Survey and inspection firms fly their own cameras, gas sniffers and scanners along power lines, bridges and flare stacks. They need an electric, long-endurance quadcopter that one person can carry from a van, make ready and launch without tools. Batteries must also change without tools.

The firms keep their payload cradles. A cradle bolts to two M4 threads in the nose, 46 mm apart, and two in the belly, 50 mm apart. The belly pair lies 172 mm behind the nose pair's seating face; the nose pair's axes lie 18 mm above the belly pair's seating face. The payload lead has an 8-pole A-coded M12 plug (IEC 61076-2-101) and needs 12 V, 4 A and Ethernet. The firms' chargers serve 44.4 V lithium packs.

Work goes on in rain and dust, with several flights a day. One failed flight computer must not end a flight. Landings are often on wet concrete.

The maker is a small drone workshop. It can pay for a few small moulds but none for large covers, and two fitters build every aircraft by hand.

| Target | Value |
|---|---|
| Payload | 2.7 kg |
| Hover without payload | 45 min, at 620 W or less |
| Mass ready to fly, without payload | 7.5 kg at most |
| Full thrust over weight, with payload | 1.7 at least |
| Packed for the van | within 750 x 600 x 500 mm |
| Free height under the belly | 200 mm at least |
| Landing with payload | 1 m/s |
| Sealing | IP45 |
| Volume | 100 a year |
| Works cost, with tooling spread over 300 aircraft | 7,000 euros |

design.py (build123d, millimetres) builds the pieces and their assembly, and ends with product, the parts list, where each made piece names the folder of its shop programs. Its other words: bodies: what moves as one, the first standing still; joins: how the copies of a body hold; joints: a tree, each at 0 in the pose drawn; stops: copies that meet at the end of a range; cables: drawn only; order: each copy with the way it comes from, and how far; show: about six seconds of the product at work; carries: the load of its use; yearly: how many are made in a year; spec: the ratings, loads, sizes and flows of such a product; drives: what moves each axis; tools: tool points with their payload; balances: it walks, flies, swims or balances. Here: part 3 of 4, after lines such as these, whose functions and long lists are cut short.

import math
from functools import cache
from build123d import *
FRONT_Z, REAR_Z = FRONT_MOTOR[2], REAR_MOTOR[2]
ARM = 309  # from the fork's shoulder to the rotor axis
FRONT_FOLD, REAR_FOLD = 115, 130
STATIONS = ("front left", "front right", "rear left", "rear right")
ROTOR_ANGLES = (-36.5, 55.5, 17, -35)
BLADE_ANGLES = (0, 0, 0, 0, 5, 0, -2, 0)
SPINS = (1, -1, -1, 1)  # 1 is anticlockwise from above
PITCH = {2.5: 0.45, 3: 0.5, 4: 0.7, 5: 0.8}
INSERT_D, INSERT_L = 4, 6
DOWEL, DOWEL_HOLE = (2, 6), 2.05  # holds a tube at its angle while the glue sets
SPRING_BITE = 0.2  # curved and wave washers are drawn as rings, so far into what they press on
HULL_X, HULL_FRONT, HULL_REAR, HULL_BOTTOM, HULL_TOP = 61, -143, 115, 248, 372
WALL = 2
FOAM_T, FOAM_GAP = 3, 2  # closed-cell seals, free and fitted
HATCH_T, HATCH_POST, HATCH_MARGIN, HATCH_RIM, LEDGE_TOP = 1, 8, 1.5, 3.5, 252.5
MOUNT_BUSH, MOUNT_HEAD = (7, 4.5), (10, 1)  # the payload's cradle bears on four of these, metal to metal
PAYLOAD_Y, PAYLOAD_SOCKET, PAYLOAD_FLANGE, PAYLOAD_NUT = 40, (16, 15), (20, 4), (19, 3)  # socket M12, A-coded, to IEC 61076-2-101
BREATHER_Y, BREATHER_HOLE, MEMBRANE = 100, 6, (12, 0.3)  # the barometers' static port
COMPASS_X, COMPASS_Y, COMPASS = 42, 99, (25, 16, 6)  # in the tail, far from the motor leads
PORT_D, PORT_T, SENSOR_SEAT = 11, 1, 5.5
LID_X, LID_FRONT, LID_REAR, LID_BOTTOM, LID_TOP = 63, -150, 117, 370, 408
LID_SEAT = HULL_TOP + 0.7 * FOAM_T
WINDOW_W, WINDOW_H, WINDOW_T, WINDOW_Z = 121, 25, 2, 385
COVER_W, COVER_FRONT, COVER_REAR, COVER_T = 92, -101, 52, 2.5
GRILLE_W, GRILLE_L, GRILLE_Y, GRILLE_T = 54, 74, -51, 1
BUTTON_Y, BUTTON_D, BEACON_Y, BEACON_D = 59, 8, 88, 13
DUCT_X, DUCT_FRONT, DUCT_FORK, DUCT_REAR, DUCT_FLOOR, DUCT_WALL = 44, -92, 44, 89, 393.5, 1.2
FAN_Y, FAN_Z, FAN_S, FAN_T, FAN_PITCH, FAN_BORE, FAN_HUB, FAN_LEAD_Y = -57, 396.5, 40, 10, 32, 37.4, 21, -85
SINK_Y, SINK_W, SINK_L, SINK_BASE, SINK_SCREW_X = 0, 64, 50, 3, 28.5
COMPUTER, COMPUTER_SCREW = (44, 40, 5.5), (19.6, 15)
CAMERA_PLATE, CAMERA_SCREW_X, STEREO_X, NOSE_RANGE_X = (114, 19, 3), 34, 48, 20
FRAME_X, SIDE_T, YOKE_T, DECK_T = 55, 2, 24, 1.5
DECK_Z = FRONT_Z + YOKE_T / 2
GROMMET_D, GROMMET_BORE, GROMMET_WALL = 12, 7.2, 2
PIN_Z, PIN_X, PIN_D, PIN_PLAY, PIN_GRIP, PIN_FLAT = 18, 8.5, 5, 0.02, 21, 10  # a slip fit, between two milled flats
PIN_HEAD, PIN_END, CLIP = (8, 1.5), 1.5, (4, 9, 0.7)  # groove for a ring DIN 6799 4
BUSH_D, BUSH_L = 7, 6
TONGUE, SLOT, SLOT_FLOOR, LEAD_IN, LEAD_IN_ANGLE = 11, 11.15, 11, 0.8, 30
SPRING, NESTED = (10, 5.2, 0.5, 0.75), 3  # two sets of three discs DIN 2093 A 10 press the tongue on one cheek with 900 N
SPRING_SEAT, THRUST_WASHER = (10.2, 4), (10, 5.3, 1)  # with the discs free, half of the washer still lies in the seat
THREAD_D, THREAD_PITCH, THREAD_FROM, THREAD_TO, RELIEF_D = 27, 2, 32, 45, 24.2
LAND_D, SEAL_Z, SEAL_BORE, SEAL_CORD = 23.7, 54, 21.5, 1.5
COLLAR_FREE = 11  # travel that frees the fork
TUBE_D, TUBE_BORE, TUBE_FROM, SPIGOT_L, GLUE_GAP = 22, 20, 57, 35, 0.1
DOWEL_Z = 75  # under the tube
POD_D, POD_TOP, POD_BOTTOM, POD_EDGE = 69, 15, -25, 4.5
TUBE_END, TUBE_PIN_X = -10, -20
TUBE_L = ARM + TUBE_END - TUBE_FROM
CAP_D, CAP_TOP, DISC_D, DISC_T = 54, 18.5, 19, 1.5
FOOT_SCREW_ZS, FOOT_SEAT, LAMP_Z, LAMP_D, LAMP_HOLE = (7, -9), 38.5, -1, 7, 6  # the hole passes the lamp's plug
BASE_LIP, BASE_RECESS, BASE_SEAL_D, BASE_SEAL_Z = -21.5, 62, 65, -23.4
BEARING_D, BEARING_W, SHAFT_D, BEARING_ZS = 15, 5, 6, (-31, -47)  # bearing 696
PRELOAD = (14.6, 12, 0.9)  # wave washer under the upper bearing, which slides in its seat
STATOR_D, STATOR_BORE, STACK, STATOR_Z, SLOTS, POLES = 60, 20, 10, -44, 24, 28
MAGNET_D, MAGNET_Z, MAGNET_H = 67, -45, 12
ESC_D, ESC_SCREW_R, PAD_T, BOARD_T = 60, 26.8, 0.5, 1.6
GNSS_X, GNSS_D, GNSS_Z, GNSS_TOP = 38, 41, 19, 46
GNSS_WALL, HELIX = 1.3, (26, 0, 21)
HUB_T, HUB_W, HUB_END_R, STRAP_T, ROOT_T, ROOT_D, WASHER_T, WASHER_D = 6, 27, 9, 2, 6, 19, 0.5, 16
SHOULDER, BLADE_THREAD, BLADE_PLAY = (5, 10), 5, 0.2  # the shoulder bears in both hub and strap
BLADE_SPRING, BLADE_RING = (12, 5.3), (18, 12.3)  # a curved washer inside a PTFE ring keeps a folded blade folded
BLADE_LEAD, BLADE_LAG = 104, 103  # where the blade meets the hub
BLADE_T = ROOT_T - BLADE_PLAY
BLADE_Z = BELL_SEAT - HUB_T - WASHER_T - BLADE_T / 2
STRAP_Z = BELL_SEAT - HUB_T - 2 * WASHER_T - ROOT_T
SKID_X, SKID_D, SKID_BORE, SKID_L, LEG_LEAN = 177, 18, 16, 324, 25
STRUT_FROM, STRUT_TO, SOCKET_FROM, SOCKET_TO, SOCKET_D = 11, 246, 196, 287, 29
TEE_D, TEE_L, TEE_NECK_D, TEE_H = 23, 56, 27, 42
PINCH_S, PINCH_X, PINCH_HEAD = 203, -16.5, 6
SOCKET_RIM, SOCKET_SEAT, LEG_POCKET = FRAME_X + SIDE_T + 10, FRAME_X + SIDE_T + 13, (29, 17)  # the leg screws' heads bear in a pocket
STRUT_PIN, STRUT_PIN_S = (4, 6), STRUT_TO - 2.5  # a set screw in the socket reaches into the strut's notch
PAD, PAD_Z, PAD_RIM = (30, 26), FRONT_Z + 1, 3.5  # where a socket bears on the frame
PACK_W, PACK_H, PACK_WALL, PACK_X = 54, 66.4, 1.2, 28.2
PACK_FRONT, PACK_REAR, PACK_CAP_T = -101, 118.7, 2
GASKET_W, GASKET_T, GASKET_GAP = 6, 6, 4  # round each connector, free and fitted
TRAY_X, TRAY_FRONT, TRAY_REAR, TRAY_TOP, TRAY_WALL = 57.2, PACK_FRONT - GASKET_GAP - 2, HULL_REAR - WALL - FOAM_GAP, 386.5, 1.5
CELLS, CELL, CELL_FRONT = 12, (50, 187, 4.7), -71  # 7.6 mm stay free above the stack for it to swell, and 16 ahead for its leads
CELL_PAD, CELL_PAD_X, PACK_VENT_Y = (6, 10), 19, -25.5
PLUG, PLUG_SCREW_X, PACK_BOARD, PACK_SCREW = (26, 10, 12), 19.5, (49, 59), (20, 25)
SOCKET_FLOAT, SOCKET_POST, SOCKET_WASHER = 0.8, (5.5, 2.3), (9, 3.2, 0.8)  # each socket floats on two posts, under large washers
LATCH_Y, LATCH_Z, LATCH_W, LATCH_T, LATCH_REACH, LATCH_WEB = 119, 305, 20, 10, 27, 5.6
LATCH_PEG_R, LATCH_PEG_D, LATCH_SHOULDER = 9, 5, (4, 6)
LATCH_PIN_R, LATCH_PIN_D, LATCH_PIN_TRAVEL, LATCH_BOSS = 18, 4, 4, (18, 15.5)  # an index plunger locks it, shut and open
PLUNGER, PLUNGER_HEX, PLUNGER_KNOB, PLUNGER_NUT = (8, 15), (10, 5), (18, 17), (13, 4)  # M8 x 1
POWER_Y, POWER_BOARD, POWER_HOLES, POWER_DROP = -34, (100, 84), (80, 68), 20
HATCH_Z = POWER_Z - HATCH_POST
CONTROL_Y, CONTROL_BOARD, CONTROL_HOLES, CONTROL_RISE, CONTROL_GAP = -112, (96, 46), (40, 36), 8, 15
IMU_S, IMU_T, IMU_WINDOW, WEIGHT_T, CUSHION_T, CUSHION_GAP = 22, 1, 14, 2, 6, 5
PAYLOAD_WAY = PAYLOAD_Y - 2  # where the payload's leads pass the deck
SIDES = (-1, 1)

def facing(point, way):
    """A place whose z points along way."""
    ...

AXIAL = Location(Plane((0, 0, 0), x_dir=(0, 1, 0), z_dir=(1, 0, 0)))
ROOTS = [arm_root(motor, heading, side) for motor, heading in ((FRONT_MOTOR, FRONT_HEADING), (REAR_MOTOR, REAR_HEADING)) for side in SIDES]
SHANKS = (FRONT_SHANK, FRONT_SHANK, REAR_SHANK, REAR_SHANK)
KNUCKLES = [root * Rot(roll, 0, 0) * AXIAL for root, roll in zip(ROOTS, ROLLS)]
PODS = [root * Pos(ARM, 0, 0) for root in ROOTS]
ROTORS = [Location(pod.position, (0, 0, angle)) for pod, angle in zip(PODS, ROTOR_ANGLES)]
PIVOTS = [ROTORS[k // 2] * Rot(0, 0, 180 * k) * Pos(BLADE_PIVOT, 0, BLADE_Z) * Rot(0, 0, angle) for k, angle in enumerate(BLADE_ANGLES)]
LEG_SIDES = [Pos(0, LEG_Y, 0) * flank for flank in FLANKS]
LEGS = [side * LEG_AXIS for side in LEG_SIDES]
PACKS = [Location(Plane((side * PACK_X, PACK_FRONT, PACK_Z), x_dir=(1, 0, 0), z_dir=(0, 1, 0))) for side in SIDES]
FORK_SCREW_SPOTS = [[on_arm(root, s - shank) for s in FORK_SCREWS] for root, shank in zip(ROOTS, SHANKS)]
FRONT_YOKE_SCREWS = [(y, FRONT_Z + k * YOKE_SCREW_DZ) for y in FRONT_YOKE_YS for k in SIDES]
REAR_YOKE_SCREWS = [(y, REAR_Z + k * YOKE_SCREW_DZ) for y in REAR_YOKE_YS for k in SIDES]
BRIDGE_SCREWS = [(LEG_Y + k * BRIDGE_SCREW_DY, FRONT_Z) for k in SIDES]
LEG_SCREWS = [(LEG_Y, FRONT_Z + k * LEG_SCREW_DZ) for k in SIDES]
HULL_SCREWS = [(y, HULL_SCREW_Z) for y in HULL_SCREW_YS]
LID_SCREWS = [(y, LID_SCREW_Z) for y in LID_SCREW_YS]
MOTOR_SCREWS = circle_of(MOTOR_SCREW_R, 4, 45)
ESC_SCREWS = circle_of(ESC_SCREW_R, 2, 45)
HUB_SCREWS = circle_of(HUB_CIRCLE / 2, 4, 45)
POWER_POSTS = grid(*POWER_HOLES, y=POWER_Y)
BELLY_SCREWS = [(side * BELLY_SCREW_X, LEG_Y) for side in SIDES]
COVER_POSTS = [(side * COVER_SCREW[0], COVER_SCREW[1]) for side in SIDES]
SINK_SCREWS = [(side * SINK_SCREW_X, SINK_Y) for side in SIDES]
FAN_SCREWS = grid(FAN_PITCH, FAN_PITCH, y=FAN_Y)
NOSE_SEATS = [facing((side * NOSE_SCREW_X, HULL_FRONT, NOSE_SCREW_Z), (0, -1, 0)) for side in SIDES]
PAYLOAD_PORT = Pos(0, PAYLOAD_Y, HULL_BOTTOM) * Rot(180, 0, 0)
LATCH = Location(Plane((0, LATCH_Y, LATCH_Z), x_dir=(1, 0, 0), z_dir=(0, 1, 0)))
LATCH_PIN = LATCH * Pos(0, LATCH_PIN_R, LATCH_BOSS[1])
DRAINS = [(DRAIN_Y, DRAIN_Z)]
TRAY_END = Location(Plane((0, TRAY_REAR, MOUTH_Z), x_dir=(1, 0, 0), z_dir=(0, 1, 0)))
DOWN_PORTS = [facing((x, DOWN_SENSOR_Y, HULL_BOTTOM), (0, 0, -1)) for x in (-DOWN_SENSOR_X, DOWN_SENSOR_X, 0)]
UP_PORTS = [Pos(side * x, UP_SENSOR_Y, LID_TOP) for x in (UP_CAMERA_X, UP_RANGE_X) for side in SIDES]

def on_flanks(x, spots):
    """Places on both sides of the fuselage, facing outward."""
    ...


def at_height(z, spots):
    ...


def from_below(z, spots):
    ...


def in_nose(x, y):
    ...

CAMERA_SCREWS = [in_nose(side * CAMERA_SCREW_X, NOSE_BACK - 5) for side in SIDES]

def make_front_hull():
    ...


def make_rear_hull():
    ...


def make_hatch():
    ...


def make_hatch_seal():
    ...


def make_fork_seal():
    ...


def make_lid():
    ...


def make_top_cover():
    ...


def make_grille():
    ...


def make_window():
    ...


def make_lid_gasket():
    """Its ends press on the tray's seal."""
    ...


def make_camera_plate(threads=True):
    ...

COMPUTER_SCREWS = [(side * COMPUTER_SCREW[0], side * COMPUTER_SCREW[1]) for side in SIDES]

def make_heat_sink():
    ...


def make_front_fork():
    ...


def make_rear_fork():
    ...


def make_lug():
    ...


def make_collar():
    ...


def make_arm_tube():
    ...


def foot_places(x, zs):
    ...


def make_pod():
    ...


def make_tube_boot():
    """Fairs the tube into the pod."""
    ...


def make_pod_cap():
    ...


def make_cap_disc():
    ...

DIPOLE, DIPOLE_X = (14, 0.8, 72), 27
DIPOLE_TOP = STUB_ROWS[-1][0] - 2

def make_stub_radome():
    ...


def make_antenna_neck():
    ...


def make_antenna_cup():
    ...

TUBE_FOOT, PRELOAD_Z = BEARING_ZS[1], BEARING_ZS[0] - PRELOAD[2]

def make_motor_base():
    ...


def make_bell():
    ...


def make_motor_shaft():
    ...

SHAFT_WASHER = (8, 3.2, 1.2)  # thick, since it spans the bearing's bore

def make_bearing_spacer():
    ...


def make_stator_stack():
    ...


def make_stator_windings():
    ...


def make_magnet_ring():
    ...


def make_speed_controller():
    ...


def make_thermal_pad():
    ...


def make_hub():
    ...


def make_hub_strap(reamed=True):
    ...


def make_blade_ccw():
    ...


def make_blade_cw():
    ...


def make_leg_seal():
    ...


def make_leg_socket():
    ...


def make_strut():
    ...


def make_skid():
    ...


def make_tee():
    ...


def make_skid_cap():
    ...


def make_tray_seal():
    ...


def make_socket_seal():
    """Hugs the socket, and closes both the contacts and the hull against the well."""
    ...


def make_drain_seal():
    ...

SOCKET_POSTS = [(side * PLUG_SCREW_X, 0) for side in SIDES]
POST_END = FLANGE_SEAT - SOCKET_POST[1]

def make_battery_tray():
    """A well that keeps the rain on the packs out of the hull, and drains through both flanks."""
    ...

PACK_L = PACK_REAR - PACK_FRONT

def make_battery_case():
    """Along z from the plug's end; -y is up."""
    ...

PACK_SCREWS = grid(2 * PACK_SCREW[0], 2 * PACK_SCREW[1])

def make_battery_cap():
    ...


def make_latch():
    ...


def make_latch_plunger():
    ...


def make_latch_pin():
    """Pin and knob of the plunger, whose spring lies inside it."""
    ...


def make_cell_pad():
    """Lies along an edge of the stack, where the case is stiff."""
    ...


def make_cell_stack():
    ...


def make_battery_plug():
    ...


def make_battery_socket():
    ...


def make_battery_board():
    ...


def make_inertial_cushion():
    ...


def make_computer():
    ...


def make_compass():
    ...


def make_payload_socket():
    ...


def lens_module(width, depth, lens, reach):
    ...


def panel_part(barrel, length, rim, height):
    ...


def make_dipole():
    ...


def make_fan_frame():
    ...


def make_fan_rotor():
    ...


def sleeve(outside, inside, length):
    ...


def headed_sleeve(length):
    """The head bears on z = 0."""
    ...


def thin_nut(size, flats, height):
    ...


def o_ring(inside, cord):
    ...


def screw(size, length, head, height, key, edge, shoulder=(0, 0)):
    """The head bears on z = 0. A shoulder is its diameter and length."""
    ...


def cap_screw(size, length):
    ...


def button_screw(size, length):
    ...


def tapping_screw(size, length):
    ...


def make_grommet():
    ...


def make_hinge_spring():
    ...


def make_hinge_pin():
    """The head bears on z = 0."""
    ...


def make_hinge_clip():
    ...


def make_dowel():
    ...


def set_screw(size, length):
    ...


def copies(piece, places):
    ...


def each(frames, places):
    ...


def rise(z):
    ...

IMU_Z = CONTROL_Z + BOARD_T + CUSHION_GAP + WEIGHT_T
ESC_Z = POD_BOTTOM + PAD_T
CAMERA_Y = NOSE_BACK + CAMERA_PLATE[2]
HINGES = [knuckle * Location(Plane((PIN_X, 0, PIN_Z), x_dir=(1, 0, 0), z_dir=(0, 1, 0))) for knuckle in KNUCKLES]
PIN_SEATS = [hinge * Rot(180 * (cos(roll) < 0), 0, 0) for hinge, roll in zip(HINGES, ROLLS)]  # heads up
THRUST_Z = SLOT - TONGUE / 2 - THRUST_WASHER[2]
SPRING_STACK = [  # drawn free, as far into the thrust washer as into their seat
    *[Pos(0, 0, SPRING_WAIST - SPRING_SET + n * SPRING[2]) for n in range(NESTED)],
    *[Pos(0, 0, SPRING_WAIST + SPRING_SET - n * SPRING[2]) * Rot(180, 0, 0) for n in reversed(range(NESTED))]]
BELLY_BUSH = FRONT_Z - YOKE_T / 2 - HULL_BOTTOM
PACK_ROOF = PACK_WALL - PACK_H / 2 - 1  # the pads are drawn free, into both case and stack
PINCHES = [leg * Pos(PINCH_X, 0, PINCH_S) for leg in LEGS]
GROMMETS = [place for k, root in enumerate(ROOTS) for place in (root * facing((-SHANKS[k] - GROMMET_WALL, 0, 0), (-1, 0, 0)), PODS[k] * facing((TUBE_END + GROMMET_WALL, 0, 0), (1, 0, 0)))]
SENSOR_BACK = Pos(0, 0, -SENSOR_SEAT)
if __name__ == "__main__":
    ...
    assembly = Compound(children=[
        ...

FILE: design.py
        *copies(make_inertial_cushion(), [Pos(0, CONTROL_Y, IMU_Z + z + (CUSHION_GAP - CUSHION_T) / 2) for z in (-WEIGHT_T - CUSHION_GAP, IMU_T + WEIGHT_T)]),  # Inertial cushion
        Location() * make_front_hull(),  # Front hull-1
        Location() * make_rear_hull(),  # Rear hull-1
        *copies(headed_sleeve(WALL), NOSE_SEATS),  # Nose bush
        *copies(button_screw(4, 10), each(NOSE_SEATS, rise(MOUNT_HEAD[1]))),  # Nose screw
        *copies(headed_sleeve(BELLY_BUSH), from_below(HULL_BOTTOM, BELLY_SCREWS)),  # Belly bush
        *copies(button_screw(4, 12), from_below(HULL_BOTTOM - MOUNT_HEAD[1], BELLY_SCREWS)),  # Belly screw
        PAYLOAD_PORT * make_payload_socket(),  # Payload socket-1
        Pos(0, PAYLOAD_Y, HULL_BOTTOM + WALL) * thin_nut(PAYLOAD_SOCKET[0], *PAYLOAD_NUT),  # Payload socket nut-1
        *copies(sleeve(MEMBRANE[0], 0, MEMBRANE[1]), [Pos(0, BREATHER_Y, HULL_BOTTOM + WALL), *each(PACKS, [Pos(0, PACK_VENT_Y, PACK_L)])]),  # Vent membrane
        *copies(make_compass(), [Pos(side * COMPASS_X, COMPASS_Y, HULL_BOTTOM + WALL) for side in SIDES]),  # Compass
        *copies(button_screw(3, 12), on_flanks(HULL_X, HULL_SCREWS)),  # Hull screw
        Pos(0, POWER_Y, HATCH_Z - HATCH_T) * make_hatch(),  # Hatch-1
        Pos(0, POWER_Y, HATCH_Z) * make_hatch_seal(),  # Hatch seal-1
        *copies(button_screw(3, 6), from_below(HATCH_Z - HATCH_T, POWER_POSTS)),  # Hatch screw
        Location() * make_battery_tray(),  # Battery tray-1
        TRAY_END * make_tray_seal(),  # Tray seal-1
        *copies(sleeve(INSERT_D, 3, -INSERT_L), on_flanks(FRAME_X - 0.1, HULL_SCREWS) + on_flanks(TRAY_X, LID_SCREWS) + at_height(LID_TOP, COVER_POSTS) + [LATCH]),  # Insert
        *copies(make_battery_socket(), PACKS),  # Battery socket
        *copies(sleeve(*SOCKET_WASHER), each(PACKS, from_below(POST_END, SOCKET_POSTS))),  # Socket washer
        *copies(tapping_screw(2.9, 6.5), each(PACKS, from_below(POST_END - SOCKET_WASHER[2], SOCKET_POSTS))),  # Socket screw
        *copies(make_socket_seal(), each(PACKS, rise(-(GASKET_GAP + GASKET_T) / 2))),  # Socket seal
        *copies(make_drain_seal(), on_flanks(HULL_X - WALL - FOAM_GAP, DRAINS)),  # Drain seal
        LATCH * make_latch(),  # Latch-1
        LATCH_PIN * make_latch_plunger(),  # Latch plunger-1
        LATCH_PIN * make_latch_pin(),  # Latch pin-1
        LATCH * Pos(0, LATCH_PIN_R, 1) * thin_nut(PLUNGER[0], *PLUNGER_NUT),  # Latch nut-1
        LATCH * Pos(0, 0, LATCH_WEB - SPRING_BITE) * sleeve(9, 4.3, LATCH_SHOULDER[1] - LATCH_WEB + SPRING_BITE),  # Latch spring-1
        LATCH * Pos(0, 0, LATCH_SHOULDER[1]) * screw(3, 7, 7, 3, 2, 0.3, LATCH_SHOULDER),  # Latch screw-1
        *copies(make_battery_case(), PACKS),  # Battery case
        *copies(make_battery_cap(), PACKS),  # Battery cap
        *copies(make_cell_stack(), each(PACKS, [Pos(0, PACK_H / 2 - PACK_WALL - CELLS * CELL[2] / 2, CELL_FRONT - PACK_FRONT)])),  # Cell stack
        *copies(make_cell_pad(), each(PACKS, [Pos(side * CELL_PAD_X, PACK_ROOF, CELL_FRONT - PACK_FRONT + CELL[1] / 2) * Rot(-90, 0, 0) for side in SIDES])),  # Cell pad
        *copies(make_battery_board(), each(PACKS, rise(PLUG[2]))),  # Battery board
        *copies(make_battery_plug(), PACKS),  # Battery plug
        *copies(tapping_screw(2.2, 6.5), each(PACKS, at_height(PLUG[2] + BOARD_T, PACK_SCREWS))),  # Battery screw
        Location() * make_lid(),  # Lid-1
        Pos(0, 0, LID_SEAT - FOAM_T) * make_lid_gasket(),  # Lid gasket-1
        *copies(button_screw(3, 12), on_flanks(LID_X, LID_SCREWS)),  # Lid screw
        in_nose(0, LID_FRONT + WINDOW_T) * make_window(),  # Window-1
        in_nose(0, CAMERA_Y) * make_camera_plate(),  # Camera plate-1
        *copies(button_screw(2.5, 8), CAMERA_SCREWS),  # Camera plate screw
        in_nose(0, CAMERA_Y) * lens_module(19, 14, 12, 8),  # Pilot camera-1
        *copies(lens_module(12, 4, 8, 4), [in_nose(side * STEREO_X, CAMERA_Y) for side in SIDES] + each(UP_PORTS[:2] + DOWN_PORTS[:2], [SENSOR_BACK])),  # Vision camera
        *copies(lens_module(11, 3, 8, 4), [in_nose(NOSE_RANGE_X, CAMERA_Y)] + each(UP_PORTS[2:] + DOWN_PORTS[2:], [SENSOR_BACK])),  # Range sensor
        *copies(sleeve(PORT_D, 0, PORT_T), each(UP_PORTS + DOWN_PORTS, rise(-PORT_T))),  # Port glass
        Pos(0, BUTTON_Y, LID_TOP) * panel_part(BUTTON_D, 12, 11, 1.5),  # Power button-1
        Pos(0, BEACON_Y, LID_TOP) * panel_part(BEACON_D, 9, 17, 2.5),  # Beacon-1
        Pos(0, SINK_Y, DUCT_FLOOR) * make_heat_sink(),  # Heat sink-1
        *copies(tapping_screw(2.9, 9.5), at_height(DUCT_FLOOR + SINK_BASE, SINK_SCREWS)),  # Heat sink screw
        Pos(0, SINK_Y, DUCT_FLOOR) * make_computer(),  # Vision computer-1
        *copies(button_screw(2.5, 8), each([Pos(0, SINK_Y, 0)], from_below(DUCT_FLOOR - COMPUTER[2], COMPUTER_SCREWS))),  # Computer screw
        Pos(0, FAN_Y, FAN_Z) * make_fan_frame(),  # Fan frame-1
        Pos(0, FAN_Y, FAN_Z) * make_fan_rotor(),  # Fan rotor-1
        *copies(tapping_screw(2.9, 16), at_height(FAN_Z + FAN_T, FAN_SCREWS)),  # Fan screw
        Pos(0, 0, LID_TOP) * make_top_cover(),  # Top cover-1
        Pos(0, GRILLE_Y, LID_TOP + COVER_T - GRILLE_T - 0.3) * make_grille(),  # Grille-1
        *copies(button_screw(3, 6), at_height(LID_TOP + COVER_T - 1, COVER_POSTS)),  # Cover screw
        *copies(make_front_fork(), KNUCKLES[:2]),  # Front fork
        *copies(make_rear_fork(), KNUCKLES[2:]),  # Rear fork
        *copies(make_fork_seal(), each(KNUCKLES, rise(-FOAM_T))),  # Fork seal
        *copies(button_screw(4, 8), at_height(DECK_Z + DECK_T, FORK_SCREW_SPOTS[0] + FORK_SCREW_SPOTS[1])),  # Front fork screw
        *copies(button_screw(4, 6), at_height(REAR_Z + YOKE_T / 2, FORK_SCREW_SPOTS[2] + FORK_SCREW_SPOTS[3])),  # Rear fork screw
        *copies(make_hinge_pin(), each(PIN_SEATS, rise(PIN_GRIP / 2))),  # Hinge pin
        *copies(make_hinge_clip(), each(PIN_SEATS, [Pos(0, 0, -PIN_GRIP / 2 - 0.1 - CLIP[2]) * Rot(0, 0, 180)])),  # Hinge clip
        *copies(sleeve(BUSH_D, PIN_D + 0.02, BUSH_L), each(HINGES, rise(0.2 - TONGUE / 2))),  # Hinge bush
        *copies(make_hinge_spring(), each(HINGES, SPRING_STACK)),  # Hinge spring
        *copies(sleeve(*THRUST_WASHER), each(HINGES, rise(THRUST_Z))),  # Hinge washer
        *copies(make_lug(), KNUCKLES),  # Lug
        *copies(o_ring(SEAL_BORE, SEAL_CORD), each(KNUCKLES, rise(SEAL_Z))),  # Collar seal
        *copies(make_collar(), KNUCKLES),  # Collar
        *copies(make_arm_tube(), each(ROOTS, [AXIAL * Pos(0, 0, TUBE_FROM)])),  # Arm tube
        *copies(make_dowel(), each(ROOTS, [Pos(DOWEL_Z, 0, -TUBE_D / 2)])),  # Lug dowel
        *copies(make_tube_boot(), PODS),  # Tube boot
        *copies(make_pod(), PODS),  # Pod
        *copies(set_screw(3, 5), each(PODS, [Pos(TUBE_PIN_X, 0, POD_TOP)])),  # Tube pin
        *copies(make_grommet(), GROMMETS + from_below(DECK_Z, [(0, PAYLOAD_WAY)])),  # Grommet
        *copies(make_pod_cap(), PODS),  # Pod cap
        *copies(make_cap_disc(), each(PODS, rise(CAP_TOP))),  # Cap disc
        *copies(button_screw(3, 10), each(PODS, rise(CAP_TOP + DISC_T))),  # Cap screw
        *copies(make_stub_radome(), PODS[:2]),  # Stub radome
        *copies(make_dipole(), each(PODS[:2], [Pos(DIPOLE_X, 0, DIPOLE_TOP)])),  # Dipole
        *copies(make_antenna_neck(), PODS[2:]),  # Antenna neck
        *copies(make_antenna_cup(), each(PODS[2:], [Pos(GNSS_X, 0, GNSS_Z + 2)])),  # Antenna cup
        *copies(sleeve(*HELIX), each(PODS[2:], [Pos(GNSS_X, 0, GNSS_Z + 2)])),  # Helix antenna
        *copies(cap_screw(3, 10), each(PODS, foot_places(FOOT_SEAT, FOOT_SCREW_ZS))),  # Antenna screw
        *copies(sleeve(LAMP_D, 0, 8), each(PODS, foot_places(FOOT_SEAT, [LAMP_Z]))),  # Navigation lamp
        *copies(make_motor_base(), PODS),  # Motor base
        *copies(o_ring(BASE_SEAL_D, 1), each(PODS, rise(BASE_SEAL_Z))),  # Pod seal
        *copies(cap_screw(3, 45), each(PODS, at_height(POD_TOP, MOTOR_SCREWS))),  # Motor screw
        *copies(make_thermal_pad(), each(PODS, rise(POD_BOTTOM))),  # Thermal pad
        *copies(make_speed_controller(), each(PODS, rise(ESC_Z))),  # Speed controller
        *copies(button_screw(2.5, 6), each(PODS, at_height(ESC_Z + BOARD_T, ESC_SCREWS))),  # Speed controller screw
        *copies(make_stator_stack(), each(PODS, rise(STATOR_Z))),  # Stator stack
        *copies(make_stator_windings(), each(PODS, rise(STATOR_Z))),  # Stator windings
        *copies(sleeve(*PRELOAD[:2], PRELOAD[2] + SPRING_BITE), each(PODS, rise(PRELOAD_Z - SPRING_BITE))),  # Bearing spring
        *copies(sleeve(BEARING_D, 9.4, BEARING_W), each(PODS, [Pos(0, 0, z) for z in BEARING_ZS])),  # Bearing outer ring
        *copies(sleeve(8.9, SHAFT_D, BEARING_W), each(ROTORS, [Pos(0, 0, z) for z in BEARING_ZS])),  # Bearing inner ring
        *copies(make_bearing_spacer(), each(ROTORS, rise(TUBE_FOOT + BEARING_W))),  # Bearing spacer
        *copies(make_motor_shaft(), ROTORS),  # Motor shaft
        *copies(sleeve(*SHAFT_WASHER), each(ROTORS, rise(BEARING_ZS[0] + BEARING_W))),  # Shaft washer
        *copies(button_screw(3, 6), each(ROTORS, rise(BEARING_ZS[0] + BEARING_W + SHAFT_WASHER[2]))),  # Shaft screw
        *copies(make_bell(), ROTORS),  # Bell
        *copies(make_magnet_ring(), each(ROTORS, rise(MAGNET_Z))),  # Magnet ring
        *copies(make_hub(), ROTORS),  # Hub
        *copies(make_hub_strap(), each(ROTORS, rise(STRAP_Z - STRAP_T))),  # Hub strap
        *copies(button_screw(3, 20), each(ROTORS, from_below(STRAP_Z - STRAP_T, HUB_SCREWS))),  # Hub screw
        *copies(screw(4, BLADE_THREAD, 9, 2.5, 2.5, 0.4, (SHOULDER[0] - 0.02, SHOULDER[1])), each(PIVOTS, from_below(STRAP_Z - STRAP_T - BLADE_Z, [(0, 0)]))),  # Blade screw
        *copies(sleeve(WASHER_D, 5.2, WASHER_T), each(PIVOTS, rise(BLADE_T / 2))),  # Blade washer
        *copies(sleeve(*BLADE_SPRING, WASHER_T + BLADE_PLAY + SPRING_BITE), each(PIVOTS, rise(STRAP_Z - BLADE_Z))),  # Blade spring
        *copies(sleeve(*BLADE_RING, WASHER_T), each(PIVOTS, rise(STRAP_Z - BLADE_Z))),  # Blade ring
        *copies(make_blade_ccw(), PIVOTS[:2] + PIVOTS[6:]),  # Blade CCW
        *copies(make_blade_cw(), PIVOTS[2:6]),  # Blade CW
        *copies(make_leg_seal(), each(LEG_SIDES, [Location(Plane.YZ.offset(HULL_X + FOAM_GAP - FOAM_T)) * Pos(0, PAD_Z)])),  # Leg seal
        *copies(make_leg_socket(), LEG_SIDES),  # Leg socket
        *copies(cap_screw(5, 25), on_flanks(SOCKET_SEAT, LEG_SCREWS)),  # Leg screw
        *copies(cap_screw(4, 16), each(PINCHES, [facing((0, PINCH_HEAD, 0), (0, 1, 0))])),  # Pinch screw
        *copies(set_screw(*STRUT_PIN), each(LEGS, [facing((TUBE_D / 2 + 4.4, 0, STRUT_PIN_S), (1, 0, 0))])),  # Strut pin
        *copies(make_strut(), each(LEGS, rise(STRUT_FROM))),  # Strut
        *copies(make_tee(), LEGS),  # Tee
        *copies(make_skid(), LEGS),  # Skid
        *copies(make_dowel(), each(LEGS, rise(-TEE_D / 2))),  # Skid dowel
        *copies(make_skid_cap(), each(LEGS, [facing((0, side * SKID_L / 2, 0), (0, -side, 0)) for side in SIDES])),  # Skid cap
    ])


# ---- Product
GREY, MID_GREY, BLACK = "#aab4be paint", "#6c7276 anodised", "#1d1d1b paint"
AL, AL_HARD = "aluminium 6061-T6", "aluminium 7075-T6"
MOTOR_KIT = "frameless outrunner motor 6010, 24 slots, 28 poles, 120 KV, 50 V, 1000 W peak"
BLADE_CONNECTOR = "keyed blind-mate blade battery connector, 5 poles, 60 V 60 A"
INDEX_PLUNGER = "index plunger M8x1, pin 4, travel 4, no rest position, stainless"
M12_SOCKET = "panel socket M12, 8 poles, A-coded, 30 V 2 A a pole, IP67 also unplugged, with its nut M16 x 1.5"
FAN = "brushless fan motor with axial impeller, 40 x 40 x 10, 12 V 1 W, IP55"
MADE = {
    "Front yoke": (AL, "aluminium"), "Rear yoke": (AL, "aluminium"), "Leg bridge": (AL, "aluminium"), "Side plate": (AL, "aluminium"), "Deck": (AL, "aluminium"),
    "Front hull": ("PA12", GREY), "Rear hull": ("PA12", GREY), "Lid": ("PA12", GREY), "Top cover": ("PA12", GREY), "Grille": ("aluminium 5052-H32", GREY),
    "Window": ("acrylic", "#0c0b09 plastic"), "Lid gasket": ("foam", "black rubber"), "Camera plate": (AL, "black anodised"), "Heat sink": ("aluminium 6063-T6", "black anodised"),
    "Battery tray": ("PA12", "dark grey plastic"), "Battery case": ("PA12", "dark grey plastic"), "Battery cap": ("PA12", "dark grey plastic"), "Latch": ("PA12", "black plastic"),
    "Power board": ("FR4", "green"), "Flight controller": ("FR4", "green"), "Inertial board": ("FR4", "green"), "Speed controller": ("FR4", "green"), "Battery board": ("FR4", "green"),
    "Hatch": ("aluminium 5052-H32", GREY), **{f"{place} seal": ("foam", "black rubber") for place in ("Hatch", "Tray", "Leg", "Fork")},  # closed-cell EPDM
    "Inertial weight": ("brass C260", "brass"), "Inertial cushion": ("foam", "black rubber"),
    "Thermal pad": ("silicone", "#7fa3c8 plastic"),  # ceramic-filled
    "Front fork": (AL_HARD, "#7d8488 anodised"), "Rear fork": (AL_HARD, "#7d8488 anodised"), "Lug": (AL_HARD, "#7d8488 anodised"), "Collar": (AL, "#7d8488 anodised"),
    "Pod": (AL, "black anodised"), "Tube boot": ("PA12", BLACK), "Pod cap": ("PA12", BLACK), "Cap disc": (AL, "aluminium"),
    "Stub radome": ("PA12", BLACK), "Antenna neck": ("PA12", BLACK), "Antenna cup": ("PA12", BLACK),
    "Motor base": (AL, "aluminium"), "Bell": (AL, "black anodised"), "Motor shaft": ("stainless steel 420", "stainless steel"), "Bearing spacer": (AL, "aluminium"),
    "Hub": (AL_HARD, "black anodised"), "Hub strap": (AL, "black anodised"),
    "Blade CCW": ("PA6-GF30", "#5c6168 plastic"), "Blade CW": ("PA6-GF30", "#5c6168 plastic"),  # glass-filled nylon
    "Leg socket": (AL, MID_GREY), "Tee": ("PA12", "#3c3e3e paint"), "Skid cap": ("rubber EPDM", "black rubber"),
    "Socket seal": ("foam", "black rubber"), "Drain seal": ("foam", "black rubber"),
}
STANDARD = {
    "Frame screw": "ISO7380 M3x8", "Deck screw": "ISO7380 M3x6", "Long standoff": f"STANDOFF M3x{POWER_DROP}", "Short standoff": f"STANDOFF M3x{CONTROL_RISE}",
    "Module screw": "ISO7380 M2.5x6", "Controller screw": "ISO7380 M3x25", "Nose screw": "ISO7380 M4x10",
    "Belly screw": "ISO7380 M4x12", "Hull screw": "ISO7380 M3x12", "Insert": f"INSERT M3x{INSERT_L}", "Socket screw": "TAPPING 2.9x6.5",
    "Battery screw": "TAPPING 2.2x6.5", "Lid screw": "ISO7380 M3x12", "Camera plate screw": "ISO7380 M2.5x8", "Heat sink screw": "TAPPING 2.9x9.5",
    "Computer screw": "ISO7380 M2.5x8", "Fan screw": "TAPPING 2.9x16", "Cover screw": "ISO7380 M3x6", "Front fork screw": "ISO7380 M4x8", "Rear fork screw": "ISO7380 M4x6",
    "Hinge clip": f"DIN6799 {CLIP[0]}", "Hinge washer": "ISO7089 M5", **dict.fromkeys(("Lug dowel", "Skid dowel"), f"ISO2338 {DOWEL[0]}x{DOWEL[1]}"),
    "Collar seal": f"ORING {SEAL_BORE}x{SEAL_CORD}", "Tube pin": "ISO4026 M3x5", "Cap screw": "ISO7380 M3x10",
    "Antenna screw": "ISO4762 M3x10", "Pod seal": f"ORING {BASE_SEAL_D}x1", "Motor screw": "ISO4762 M3x45", "Speed controller screw": "ISO7380 M2.5x6",
    "Bearing outer ring": "BEARING 696", "Bearing inner ring": "BEARING 696", "Shaft screw": "ISO7380 M3x6", "Hub screw": "ISO7380 M3x20",
    "Leg screw": "ISO4762 M5x25", "Pinch screw": "ISO4762 M4x16", "Strut pin": "ISO4026 M4x6", "Module nut": "CLINCH M2.5", "Hatch screw": "ISO7380 M3x6",
}

UNITS = {  # name as sold, material, finish, grams
    "Controller spacer": (f"aluminium round spacer M3 x {CONTROL_GAP}, plain, outside 6", "aluminium", "aluminium", 0.8),
    "Hatch post": (f"brass hexagon pillar M3 x {HATCH_POST}, stud 6, 5.5 across flats", "brass", "brass", 1.7),
    "Radio": ("data and video radio module 2.4 GHz, 7 to 76 V 8 W, two Ethernet and two serial ports, two MMCX", "aluminium", "black anodised", 115),
    "Satellite receiver": ("dual-antenna RTK satellite receiver module, two serial ports, 5 V 1 W", "aluminium", "aluminium", 28),
    "Vision computer": ("vision computer module with video encoder and Ethernet, shielded, 12 V 8 W", "aluminium", "nickel", 24),
    "Compass": ("three-axis magnetometer module with CAN, 5 V 0.2 W", "ABS", "black plastic", 3),
    "Payload socket": (M12_SOCKET, "brass", "nickel", 19), "Payload socket nut": (M12_SOCKET, "brass", "nickel", 3),
    "Nose bush": (f"headed compression limiter M4, {MOUNT_BUSH[0]} x {WALL} under the head", "stainless steel", "stainless steel", 0.8),
    "Belly bush": (f"headed compression limiter M4, {MOUNT_BUSH[0]} x {BELLY_BUSH:g} under the head", "stainless steel", "stainless steel", 1.4),
    "Vent membrane": (f"self-adhesive vent membrane {MEMBRANE[0]} mm, microporous film on a polyester backing, IP67", "PET", "white plastic", 0.05),
    "Pilot camera": ("1080p camera module 19 x 19, 142 deg, 5 V 1 W", "ABS", "black plastic", 9),
    "Vision camera": ("global-shutter camera module 12 x 12, 3.3 V 0.2 W", "ABS", "black plastic", 1.5),
    "Range sensor": ("infrared time-of-flight range module, 8 m, 3.3 V 0.3 W", "ABS", "black plastic", 1),
    "Port glass": (f"optical window {PORT_D} x {PORT_T}, dark coated", "glass", "#15171a plastic", 0.25),
    "Power button": (f"sealed momentary push button {BUTTON_D} mm, IP67, 60 V 0.1 A", "stainless steel", "stainless steel", 3),
    "Beacon": ("sealed LED beacon, 12 V 1 W", "PC", "#b9a544 plastic", 3),
    "Navigation lamp": (f"sealed LED lamp {LAMP_D} mm, 12 V 0.3 W", "PC", "#55584a plastic", 0.6),
    "Fan frame": (FAN, "pbt, glass-filled", "black plastic", 9.9), "Fan rotor": (FAN, "pbt, glass-filled", "black plastic", 6.8),
    "Battery socket": (BLADE_CONNECTOR + ", panel half", "PA6", "black plastic", 9), "Battery plug": (BLADE_CONNECTOR + ", board half", "PA6", "black plastic", 7),
    "Cell stack": ("stack of 12 lithium polymer pouch cells in series, 44.4 V 6 Ah, with thermistor", "lithium polymer", "aluminium", 1130),
    "Cell pad": (f"self-adhesive soft open-cell foam tape {CELL_PAD[0]} x {CELL_PAD[1]}, {CELL[1]} long", "foam", "dark grey rubber", 0.5),
    "Latch spring": ("light curved spring washer 4.3 x 9 x 0.15, free height 1, 10 N at 0.4", "stainless spring steel 301", "stainless steel", 0.06),
    "Latch plunger": (INDEX_PLUNGER, "stainless steel", "stainless steel", 6), "Latch pin": (INDEX_PLUNGER, "stainless steel, PA6", "black plastic", 6),
    "Latch nut": ("thin hexagon nut ISO 8675 M8 x 1, A2", "stainless steel", "stainless steel", 3),
    "Shaft washer": (f"thick washer {SHAFT_WASHER[1]} x {SHAFT_WASHER[0]} x {SHAFT_WASHER[2]}, hardened", "stainless steel 420", "stainless steel", 0.4),
    "Socket washer": ("large washer ISO 7093 M3, A2", "stainless steel", "stainless steel", 0.35),
    "Latch screw": ("shoulder screw 4 x 6, M3, A2", "stainless steel", "stainless steel", 1.7),
    "Blade screw": ("low-head precision shoulder screw, shoulder 5 h8 x 10, thread M4 x 5, A2-80", "stainless steel", "stainless steel", 3.2),
    "Blade washer": (f"ptfe washer 5.2 x {WASHER_D} x {WASHER_T}", "PTFE", "white plastic", 0.2),
    "Blade ring": (f"ptfe washer {BLADE_RING[1]} x {BLADE_RING[0]} x {WASHER_T}", "PTFE", "white plastic", 0.15),
    "Blade spring": ("curved spring washer 5.3 x 12 x 0.3, free height 1.1, 30 N at 0.7", "stainless spring steel 301", "stainless steel", 0.2),
    "Bearing spring": ("wave spring washer 12 x 14.6 x 0.15 for a 15 bore, free height 1.5, 20 N at 0.9", "stainless spring steel 301", "stainless steel", 0.07),
    "Hinge pin": (f"flanged pivot pin {PIN_D} f7, grip {PIN_GRIP + 0.1:g}, grooved for DIN 6799 {CLIP[0]}, hardened", "stainless steel 420", "stainless steel", 4.2),
    "Hinge bush": (f"wrapped composite bush {PIN_D} x {BUSH_D} x {BUSH_L}", "steel, bronze and PTFE", "steel", 0.85),
    "Hinge spring": ("disc spring DIN 2093 A, 10 x 5.2 x 0.5, 325 N", "stainless spring steel 301", "stainless steel", 0.22),
    "Arm tube": (f"carbon fibre tube {TUBE_D} x {TUBE_BORE}, {TUBE_L} long, with a cross hole at each end", "carbon fibre", "#303032 plastic", 25),
    "Strut": (f"carbon fibre tube {TUBE_D} x {TUBE_BORE}, {STRUT_TO - STRUT_FROM} long, with a notch at each end", "carbon fibre", "#303032 plastic", 24),
    "Skid": (f"carbon fibre tube {SKID_D} x {SKID_BORE}, {SKID_L} long, with a cross hole", "carbon fibre", "#303032 plastic", 27),
    "Grommet": (f"split cable grommet for a {GROMMET_D} hole, clamps a 7 bundle", "rubber EPDM", "black rubber", 0.4),
    "Dipole": ("printed dipole antenna 2.4 GHz, 50 ohm", "FR4", "green", 2),
    "Helix antenna": ("multi-band helix satellite antenna 26 x 21, 50 ohm", "FR4", "copper", 10),
    "Stator stack": (MOTOR_KIT, "laminated silicon steel", "steel", 72), "Stator windings": (MOTOR_KIT, "copper, varnished", "copper", 42),
    "Magnet ring": (MOTOR_KIT, "steel ring with neodymium magnets", "nickel", 46),
}
pieces = {name: {"folder": name.lower().replace(" ", "_"), "material": material, "finish": finish} for name, (material, finish) in MADE.items()}
BRIGHT = ("ISO7380", "ISO2338", "ISO7089", "DIN6799", "TAPPING")  # the socket cap screws are stainless too, but blackened
pieces |= {name: {"bought": size} | ({"finish": "stainless steel"} if size.startswith(BRIGHT) else {}) for name, size in STANDARD.items()}
pieces |= {name: dict(zip(("bought", "material", "finish", "grams"), unit)) for name, unit in UNITS.items()}
for name in ("Hinge spring", "Latch spring", "Blade spring", "Bearing spring"):
    pieces[name]["flexible"] = True
for name, male, size, pitch, end in (("Latch plunger", True, PLUNGER[0], 1, -PLUNGER[1]), ("Latch nut", False, PLUNGER[0], 1, PLUNGER_NUT[1]),
                                     ("Payload socket", True, PAYLOAD_SOCKET[0], 1.5, -PAYLOAD_SOCKET[1]), ("Payload socket nut", False, PAYLOAD_SOCKET[0], 1.5, PAYLOAD_NUT[1])):
    pieces[name]["threads"] = [{"male": male, "d": size, "pitch": pitch, "from": [0, 0, 0], "to": [0, 0, end]}]
pieces["Blade screw"]["threads"] = [{"male": True, "d": 4, "pitch": PITCH[4], "from": [0, 0, -SHOULDER[1]], "to": [0, 0, -SHOULDER[1] - BLADE_THREAD]}]
pieces["Latch screw"]["threads"] = [{"male": True, "d": 3, "pitch": PITCH[3], "from": [0, 0, -7.5], "to": [0, 0, -13]}]
pieces["Hatch post"]["threads"] = [{"male": male, "d": 3, "pitch": PITCH[3], "from": [0, 0, z], "to": [0, 0, z - 6]} for male, z in ((True, 0), (False, HATCH_POST))]
for name, male in (("Lug", True), ("Collar", False)):
    pieces[name]["threads"] = [{"male": male, "d": THREAD_D, "pitch": THREAD_PITCH, "from": [0, 0, THREAD_FROM + 0.5], "to": [0, 0, THREAD_TO]}]

ARMS = range(4)
X, Y, Z = [1, 0, 0], [0, 1, 0], [0, 0, 1]


def nth(name, k=0, count=1):
    """The copies of a piece that belong to station k."""
    return [f"{name}-{k * count + i + 1}" for i in range(count)]


def one(name, k=0):
    return f"{name}-{k + 1}"


def point(place, x=0, y=0, z=0):
    return list((place * Pos(x, y, z)).position)


def way(place, x=0, y=0, z=1):
    return list(((place * Pos(x, y, z)).position - place.position).normalized())


def back(direction):
    return [-v for v in direction]


def fork_of(k):
    return one("Front fork" if k < 2 else "Rear fork", k % 2)


def blade_of(i):
    return one("Blade CCW", i % 4) if SPINS[i // 2] > 0 else one("Blade CW", i - 2)


def antenna_of(k):
    return [one("Stub radome", k), one("Dipole", k)] if k < 2 else [one(name, k - 2) for name in ("Antenna neck", "Helix antenna", "Antenna cup")]


def gather(k, counts):
    return [copy for name, count in counts.items() for copy in nth(name, k, count)]


ON_ARM = {"Lug": 1, "Hinge bush": 1, "Hinge spring": 2 * NESTED, "Hinge washer": 1, "Collar seal": 1, "Arm tube": 1, "Lug dowel": 1, "Tube boot": 1,
          "Pod": 1, "Tube pin": 1, "Pod cap": 1, "Cap disc": 1, "Cap screw": 1,
          "Antenna screw": 2, "Navigation lamp": 1, "Motor base": 1, "Pod seal": 1, "Motor screw": 4, "Thermal pad": 1, "Speed controller": 1,
          "Speed controller screw": 2, "Stator stack": 1, "Stator windings": 1, "Bearing outer ring": 2, "Bearing spring": 1}
ON_ROTOR = {"Bell": 1, "Magnet ring": 1, "Motor shaft": 1, "Bearing inner ring": 2, "Bearing spacer": 1, "Shaft washer": 1, "Shaft screw": 1, "Hub": 1,
            "Hub strap": 1, "Hub screw": 4, "Blade screw": 2, "Blade washer": 2, "Blade spring": 2, "Blade ring": 2}
IN_PACK = {"Battery case": 1, "Battery cap": 1, "Cell stack": 1, "Cell pad": 2, "Battery board": 1, "Battery plug": 1, "Battery screw": 4}
ARM_BODY, COLLARS, FOLDS, SPINNERS = ([f"{station} {what}" for station in STATIONS] for what in ("arm", "collar", "fold", "rotor"))
BLADES = [f"{station} blade {n}" for station in STATIONS for n in (1, 2)]
BATTERIES, PULLED = ["left battery", "right battery"], {"latch pin": LATCH_PIN_TRAVEL}

bodies = {"frame": ["Front yoke-1"], "latch": ["Latch-1", "Latch plunger-1", "Latch nut-1"], "latch pin": ["Latch pin-1"], "fan": ["Fan rotor-1"]}
bodies |= {ARM_BODY[k]: gather(k, ON_ARM) + antenna_of(k) + [one("Grommet", 2 * k + 1)] for k in ARMS}
bodies |= {COLLARS[k]: nth("Collar", k) for k in ARMS}
bodies |= {SPINNERS[k]: gather(k, ON_ROTOR) for k in ARMS}
bodies |= {name: [blade_of(i)] for i, name in enumerate(BLADES)}
bodies |= {name: gather(k, IN_PACK) + [one("Vent membrane", k + 1)] for k, name in enumerate(BATTERIES)}

CLINCHED = {"Long standoff": 4, "Short standoff": 4, "Module nut": 8}
joins = [[copy, "Deck-1", "press"] for copy in gather(0, CLINCHED)]  # self-clinching
joins += [["Grommet-9", "Deck-1", "press"]]
joins += [[one("Insert", i), host, "press"] for i, host in enumerate(["Battery tray-1"] * 8 + ["Lid-1"] * 2 + ["Rear hull-1"])]  # set with heat
SKIN_SCREWS = [(nth("Hatch screw", 0, 4), "Hatch-1"), (nth("Lid screw", 0, 4), "Lid-1"), (nth("Hull screw", 0, 4)[::2], "Front hull-1"),
               (nth("Hull screw", 0, 4)[1::2], "Rear hull-1"), (nth("Heat sink screw", 0, 2) + nth("Computer screw", 0, 2), "Heat sink-1"),
               *[(nth("Leg screw", k, 2), one("Leg socket", k)) for k in (0, 1)], *[(nth("Motor screw", k, 4), one("Pod", k)) for k in ARMS]]
joins += [[*pair, "glue"] for pair in (  # bedded in sealant that stays soft, and can be parted
    ("Front hull-1", "Rear hull-1"), ("Heat sink-1", "Lid-1"), ("Payload socket-1", "Rear hull-1"),
    *[(copy, shell) for copies, shell in SKIN_SCREWS for copy in copies],
    *[(copy, host) for name, hosts in (("Nose bush", ("Front hull-1", "Front yoke-1")), ("Belly bush", ("Rear hull-1", "Leg bridge-1"))) for copy in nth(name, 0, 2) for host in hosts])]
joins += [[*pair, "glue"] for pair in (
    *[(copy, "Battery tray-1") for copy in gather(0, {"Socket seal": 2, "Drain seal": 2})], *[(copy, "Rear hull-1") for copy in gather(0, {"Compass": 2, "Vent membrane": 1})],
    ("Window-1", "Lid-1"), ("Lid gasket-1", "Lid-1"), ("Hatch seal-1", "Hatch-1"), ("Tray seal-1", "Battery tray-1"), ("Grille-1", "Top cover-1"),
    ("Power button-1", "Lid-1"), ("Beacon-1", "Lid-1"), ("Pilot camera-1", "Camera plate-1"),
    *zip(nth("Vision camera", 0, 6), ["Camera plate-1"] * 2 + ["Lid-1"] * 2 + ["Rear hull-1"] * 2),
    *zip(nth("Range sensor", 0, 4), ["Camera plate-1", "Lid-1", "Lid-1", "Rear hull-1"]), *zip(nth("Port glass", 0, 7), ["Lid-1"] * 4 + ["Rear hull-1"] * 3),
    ("Inertial cushion-1", "Flight controller-1"), *[(one("Inertial weight", k), other) for k in (0, 1) for other in ("Inertial board-1", one("Inertial cushion", k))])]
ARM_THREADS = {"Blade screw": "Hub", "Hub screw": "Bell", "Shaft screw": "Motor shaft", "Motor screw": "Motor base", "Speed controller screw": "Motor base",
               "Antenna screw": "Pod", "Cap screw": "Pod"}
locked = [("Latch screw-1", "Insert-11"), ("Latch plunger-1", "Latch nut-1"), *zip(nth("Cover screw", 0, 2), ("Insert-9", "Insert-10")),
          *[(copy, "Leg bridge-1") for copy in gather(0, {"Leg screw": 4, "Deck screw": 2, "Belly screw": 2})],
          *zip(gather(0, {"Pinch screw": 2, "Strut pin": 2}), nth("Leg socket", 0, 2) * 2),
          *[(copy, "Front yoke-1") for copy in nth("Nose screw", 0, 2)], *[(copy, "Camera plate-1") for copy in nth("Camera plate screw", 0, 2)],
          *zip(gather(0, {"Hatch post": 4, "Controller screw": 4, "Module screw": 8}), gather(0, CLINCHED)),
          *zip(nth("Frame screw", 0, 20), (["Front yoke-1"] * 4 + ["Rear yoke-1"] * 4 + ["Leg bridge-1"] * 2) * 2)]
for k in ARMS:
    joins += [[one(a, k), one(b, k), how] for a, b, how in (
        ("Arm tube", "Lug", "glue"), ("Arm tube", "Pod", "glue"), ("Tube boot", "Arm tube", "glue"), ("Stator stack", "Motor base", "glue"),
        ("Tube pin", "Pod", "glue"), ("Lug dowel", "Lug", "glue"), ("Magnet ring", "Bell", "glue"), ("Motor shaft", "Bell", "press"),
        ("Hinge bush", "Lug", "press"), ("Hinge clip", "Hinge pin", "snap"))]
    joins += [[copy, host, "press"] for copy, host in zip(nth("Grommet", k, 2), ("Front yoke-1" if k < 2 else "Rear yoke-1", one("Pod", k)))]
    joins += [[one("Fork seal", k), fork_of(k), "glue"], [one("Navigation lamp", k), antenna_of(k)[0], "glue"]]
    locked += [(copy, one(host, k)) for name, host in ARM_THREADS.items() for copy in nth(name, k, (ON_ARM | ON_ROTOR)[name])]
    locked += [(copy, fork_of(k)) for copy in nth("Front fork screw" if k < 2 else "Rear fork screw", k % 2, 2)]
    joins += [[one("Bearing outer ring", 2 * k + 1), one("Motor base", k), "press"]]
    joins += [[copy, antenna_of(k)[0], "glue"] for copy in antenna_of(k)[1:]]
for k in (0, 1):
    joins += [[one(a, k), one(b, k), how] for a, b, how in (
        ("Strut", "Leg socket", "clamp"), ("Strut", "Tee", "glue"), ("Skid", "Tee", "glue"), ("Skid dowel", "Skid", "glue"), ("Cell stack", "Battery case", "glue"),
        ("Battery cap", "Battery case", "glue"), ("Battery plug", "Battery board", "solder"), ("Battery plug", "Battery cap", "glue"), ("Leg seal", "Leg socket", "glue"))]
    joins += [[copy, one("Skid", k), "press"] for copy in nth("Skid cap", k, 2)]
    joins += [[copy, one("Cell stack", k), "glue"] for copy in nth("Cell pad", k, 2)]
    joins += [[one("Vent membrane", k + 1), one("Battery case", k), "glue"]]
joins += [[*pair, "glue"] for pair in locked]  # medium thread lock, which a key undoes

COLLAR_TURN, COLLAR_OFF = 360 * COLLAR_FREE / THREAD_PITCH, 360 * (THREAD_TO - THREAD_FROM) / THREAD_PITCH
FOLD_ANGLES = (FRONT_FOLD, FRONT_FOLD, REAR_FOLD, REAR_FOLD)
STOW_HEADINGS = (-10, 10, 0, 0)  # of the folded blades, from the arm's direction


def stowed(k):
    """Collar undone, hub across the arm and both blades folded along it."""
    heading = PODS[k].orientation.Z + STOW_HEADINGS[k] + (180 if k < 2 else 0)
    turn = (SPINS[k] * (heading + 90 - ROTOR_ANGLES[k]) + 180) % 360 - 180
    return {SPINNERS[k]: turn, BLADES[2 * k]: -90 - BLADE_ANGLES[2 * k], BLADES[2 * k + 1]: 90 - BLADE_ANGLES[2 * k + 1], COLLARS[k]: COLLAR_TURN}


joints, stops, drives = [], [], []
for k in ARMS:
    first = stowed(k) | (stowed(k + 2) | {FOLDS[k + 2]: REAR_FOLD} if k < 2 else {})
    joints += [
        {"name": FOLDS[k], "type": "hinge", "on": "frame", "moves": ARM_BODY[k], "at": point(HINGES[k]), "axis": way(HINGES[k]), "range": [0, FOLD_ANGLES[k]],
         "after": first, "holds_by": [one("Collar", k), fork_of(k)]},  # when open; when folded, by the hinge springs' friction
        {"name": COLLARS[k], "type": "screw", "on": ARM_BODY[k], "moves": COLLARS[k], "at": point(KNUCKLES[k], z=THREAD_FROM), "axis": way(KNUCKLES[k]),
         "pitch": THREAD_PITCH, "range": [0, COLLAR_OFF], "comes_out": True, "holds_by": [one("Collar seal", k), one("Collar", k)]},  # it stays on the tube
        {"name": SPINNERS[k], "type": "hinge", "on": ARM_BODY[k], "moves": SPINNERS[k], "at": point(PODS[k], z=STATOR_Z), "axis": [0, 0, SPINS[k]]}]
    stops += [{"joint": FOLDS[k], "at": angle, "between": [one("Lug", k), fork_of(k)]} for angle in (0, FOLD_ANGLES[k])]
    stops += [{"joint": COLLARS[k], "at": 0, "between": [one("Collar", k), fork_of(k)]}]
    drives += [{"joint": SPINNERS[k], "by": [one("Stator stack", k), one("Magnet ring", k)], "rated": 0.8, "peak": 1.8, "speed": 4500 * 6, "brake": False}]
for i, name in enumerate(BLADES):
    swing = [angle - BLADE_ANGLES[i] for angle in ((-BLADE_LAG, BLADE_LEAD) if SPINS[i // 2] > 0 else (-BLADE_LEAD, BLADE_LAG))]
    joints += [{"name": name, "type": "hinge", "on": SPINNERS[i // 2], "moves": name, "at": point(PIVOTS[i]), "axis": Z, "range": swing,
                "holds_by": [one("Blade spring", i), blade_of(i)]}]  # in flight, centrifugal force draws it straight
    stops += [{"joint": name, "at": angle, "between": [blade_of(i), one("Hub", i // 2)]} for angle in swing]
for k, name in enumerate(BATTERIES):
    joints += [{"name": name, "type": "slide", "on": "frame", "moves": name, "at": point(PACKS[k]), "axis": Y, "range": [0, PACK_L],
                "after": PULLED | {"latch": 90}, "comes_out": True, "holds_by": ["Latch-1", one("Battery case", k)]}]
    stops += [{"joint": name, "at": 0, "between": [one("Battery cap", k), "Battery tray-1"]}]
joints += [{"name": "latch", "type": "hinge", "on": "frame", "moves": "latch", "at": point(LATCH), "axis": Y, "range": [0, 90], "after": PULLED,
            "holds_by": ["Latch pin-1", "Rear hull-1"]},
           {"name": "latch pin", "type": "slide", "on": "latch", "moves": "latch pin", "at": point(LATCH_PIN), "axis": Y, "range": [0, LATCH_PIN_TRAVEL],
            "holds_by": ["Latch plunger-1", "Latch pin-1"]},  # by the plunger's own spring
           {"name": "fan", "type": "hinge", "on": "frame", "moves": "fan", "at": [0, FAN_Y, FAN_Z], "axis": Z}]
stops += [{"joint": "latch", "at": angle, "between": ["Latch-1", "Rear hull-1"]} for angle in (0, 90)]
drives += [{"joint": "fan", "by": ["Fan frame-1", "Fan rotor-1"], "rated": 0.001, "peak": 0.002, "speed": 6000 * 6, "brake": False}]


# ---- Order of assembly. Each lead is drawn in before the piece that covers it, and gets its second plug then
def put(copies, direction=None, travel=30):
    step = {"put": [copies] if isinstance(copies, str) else list(copies)}
    return step | {"from": direction, "travel": travel} if direction else step


def group(name, steps, direction, travel):
    return [{"group": name, "steps": steps}, put("@" + name, direction, travel)]


def from_both_sides(name, count, first=0, travel=30):
    return [put([one(name, k * count + first + i) for i in range(count)], [side, 0, 0], travel) for k, side in enumerate(SIDES)]


def frame_screws(first, count):
    per_side = len(FRONT_YOKE_SCREWS + REAR_YOKE_SCREWS + BRIDGE_SCREWS)
    return [put([one("Frame screw", k * per_side + first + i) for i in range(count)], [side, 0, 0]) for k, side in enumerate(SIDES)]


def yoke_steps(name, arms):
    return [put(name), *[{"put": [one("Grommet", 2 * k)], "path": [[-4 * v for v in way(KNUCKLES[k])], [0, 0, 25]]} for k in arms]]


def motor_steps(k):
    upper, lower = ([one(ring, 2 * k + i) for ring in ("Bearing outer ring", "Bearing inner ring")] for i in (0, 1))
    return [put(one("Motor base", k)), put(one("Bearing spring", k), Z), put(upper, Z), put(one("Bearing spacer", k), back(Z)), put(lower, back(Z)),
            put([one("Stator stack", k), one("Stator windings", k)], back(Z)),
            *group(f"{STATIONS[k]} bell", [put(one("Bell", k)), put(one("Motor shaft", k), back(Z), 40), put(one("Magnet ring", k), Z, 40)], back(Z), 40),
            *[put(one(name, k), Z) for name in ("Shaft washer", "Shaft screw", "Pod seal", "Thermal pad", "Speed controller")], put(nth("Speed controller screw", k, 2), Z)]


def arm_steps(k):
    """The motor closes the pod last, once its plugs are in. An arbor press pushes the fork over the thrust washer."""
    out, pin, antenna = way(KNUCKLES[k]), way(HINGES[k]), antenna_of(k)
    aerial = [put(antenna[0]), *[put(copy, back(Z) if k < 2 else Z, 130) for copy in antenna[1:]], put(one("Navigation lamp", k), out)]
    return [put(one("Lug", k)), put(one("Hinge bush", k), back(pin)), put(one("Collar seal", k), out, 50), put(one("Arm tube", k), out, 50), put(one("Lug dowel", k), back(Z)),
            put(one("Collar", k), out, ARM), put(one("Tube boot", k), out, 70), put(one("Pod", k), out, 50), put(one("Tube pin", k), Z),
            {"put": [one("Grommet", 2 * k + 1)], "path": [[5 * v for v in out], [0, 0, -40]]}, *[put(one(name, k), Z) for name in ("Pod cap", "Cap disc", "Cap screw")],
            *group(f"{STATIONS[k]} antenna", aerial, out, 50), put(nth("Antenna screw", k, 2), out),
            *group(f"{STATIONS[k]} motor", motor_steps(k), back(Z), 40), put(nth("Motor screw", k, 4), Z, 130),
            *[put(copy, pin) for copy in gather(k, {"Hinge spring": 2 * NESTED, "Hinge washer": 1})], put(fork_of(k), back(out), 40),
            put(one("Hinge pin", k), way(PIN_SEATS[k]), 40), put(one("Hinge clip", k), way(HINGES[k], 1, 0, 0), 15), put(one("Fork seal", k), back(out), SHANKS[k] + 10)]


def propeller_steps(k):
    return [put(one("Hub", k)), put(nth("Blade washer", k, 2), back(Z)), put([blade_of(2 * k), blade_of(2 * k + 1)], back(Z), 40),
            *[put(nth(name, k, 2), back(Z)) for name in ("Blade spring", "Blade ring")], put(one("Hub strap", k), back(Z)), put(nth("Blade screw", k, 2), back(Z))]


def leg_steps(k):
    return [put(one("Tee", k)), put(one("Skid", k), Y, SKID_L), put(one("Skid dowel", k), back(way(LEGS[k]))),
            *[put(copy, way(LEGS[k], 0, side, 0), 40) for copy, side in zip(nth("Skid cap", k, 2), SIDES)], put(one("Strut", k), way(LEGS[k]), 50)]


def battery_steps(k):
    """The stack's leads reach out of the case, where they are soldered to the board."""
    cells = [put(one("Cell stack", k)), put(nth("Cell pad", k, 2), Z)]
    board = [put(one("Battery board", k)), put(one("Battery plug", k), back(Y))]
    end = [put(one("Battery cap", k)), *group(f"{BATTERIES[k]} board", board, Y, 30), put(nth("Battery screw", k, 4), Y)]
    return [put(one("Battery case", k)), put(one("Vent membrane", k + 1), Y), *group(f"{BATTERIES[k]} cells", cells, back(Y), PACK_L),
            *group(f"{BATTERIES[k]} end", end, back(Y), 30)]


deck_steps = [put("Deck-1"), put(nth("Long standoff", 0, 4), Z), put(nth("Short standoff", 0, 4) + nth("Module nut", 0, 8), back(Z)), put("Grommet-9", back(Z))]
rear_hull_steps = [put("Rear hull-1"), put(["Vision camera-5", "Vision camera-6", "Range sensor-4", "Compass-1", "Compass-2", "Vent membrane-1"], Z),
                   put([*nth("Port glass", 0, 7)[4:], "Payload socket-1"], back(Z)), put("Payload socket nut-1", Z), put("Insert-11", Y)]
tray_steps = [put("Battery tray-1"), *from_both_sides("Insert", 2), *from_both_sides("Insert", 2, 4), put(nth("Battery socket", 0, 2), back(Y), 40),
              put(nth("Socket washer", 0, 4), back(Y)), put(nth("Socket screw", 0, 4), back(Y)), put(nth("Socket seal", 0, 2), Y, PACK_L), put("Tray seal-1", Y),
              *from_both_sides("Drain seal", 1)]
camera_steps = [put("Camera plate-1"), put(["Pilot camera-1", "Vision camera-1", "Vision camera-2", "Range sensor-1"], Y)]
sink_steps = [put("Heat sink-1"), put("Vision computer-1", back(Z)), put(nth("Computer screw", 0, 2), back(Z))]
lid_steps = [put("Lid-1"), put(["Insert-9", "Insert-10", "Beacon-1", *nth("Port glass", 0, 4)], Z),
             put(["Vision camera-3", "Vision camera-4", "Range sensor-2", "Range sensor-3"], back(Z), 50),
             {"group": "cameras", "steps": camera_steps}, {"put": ["@cameras"], "path": [[0, 15, 0], [0, 0, -40]]}, put(nth("Camera plate screw", 0, 2), back(Y)),
             put("Window-1", back(Y)), *group("computer", sink_steps, Z, 40), put(nth("Heat sink screw", 0, 2), Z), put(["Fan frame-1", "Fan rotor-1"], Z),
             put(nth("Fan screw", 0, 4), Z), {"group": "cover", "steps": [put("Top cover-1"), put("Grille-1", Z)]}, {"put": ["@cover"], "path": [[0, 3.2, 0], [0, 0, 20]]},
             put(nth("Cover screw", 0, 2), Z), put("Power button-1", Z), put("Lid gasket-1", back(Z))]
order = [*yoke_steps("Front yoke-1", (0, 1)), *from_both_sides("Side plate", 1), *frame_screws(0, 4), put("Leg bridge-1", back(Z)), *frame_screws(8, 2),
         *group("deck", deck_steps, Z, 80), put(nth("Deck screw", 0, 2), Z), *group("rear yoke", yoke_steps("Rear yoke-1", (2, 3)), Z, 40), *frame_screws(4, 4),
         *group("rear hull", rear_hull_steps, Y, 180), *[put(nth(name, 0, 2), back(Z)) for name in ("Belly bush", "Belly screw")],
         put("Front hull-1", back(Y), 130), *[put(nth(name, 0, 2), back(Y)) for name in ("Nose bush", "Nose screw")]]
for k in ARMS:
    order += [*group(ARM_BODY[k], arm_steps(k), way(KNUCKLES[k]), SHANKS[k] + 20), put(nth("Front fork screw" if k < 2 else "Rear fork screw", k % 2, 2), Z, 120)]
order += [put(copies, Z, 120) for copies in ("Flight controller-1", "Inertial cushion-1", "Inertial weight-1", "Inertial board-1", "Inertial weight-2", "Inertial cushion-2",
                                             nth("Controller spacer", 0, 4), "Flight controller-2", nth("Controller screw", 0, 4))]
order += [put(["Radio-1", "Satellite receiver-1"], Z, 120), put(nth("Module screw", 0, 8), Z, 120), put("Power board-1", back(Z), 50), put(nth("Hatch post", 0, 4), back(Z)),
          *group("hatch", [put("Hatch-1"), put("Hatch seal-1", Z)], back(Z), 20), put(nth("Hatch screw", 0, 4), back(Z))]
# All leads are plugged into the power board from above, the tray's while it is held over the hull's rim.
# Those for the lid rise ahead of the tray, and are plugged into it while it stands on its nose.
order += [{"group": "tray", "steps": tray_steps}, {"put": ["@tray"], "path": [[0, -FOAM_GAP, 0], [0, 0, 120]]}, *from_both_sides("Hull screw", 2),
          *group("lid", lid_steps, Z, 50), *from_both_sides("Lid screw", 2)]
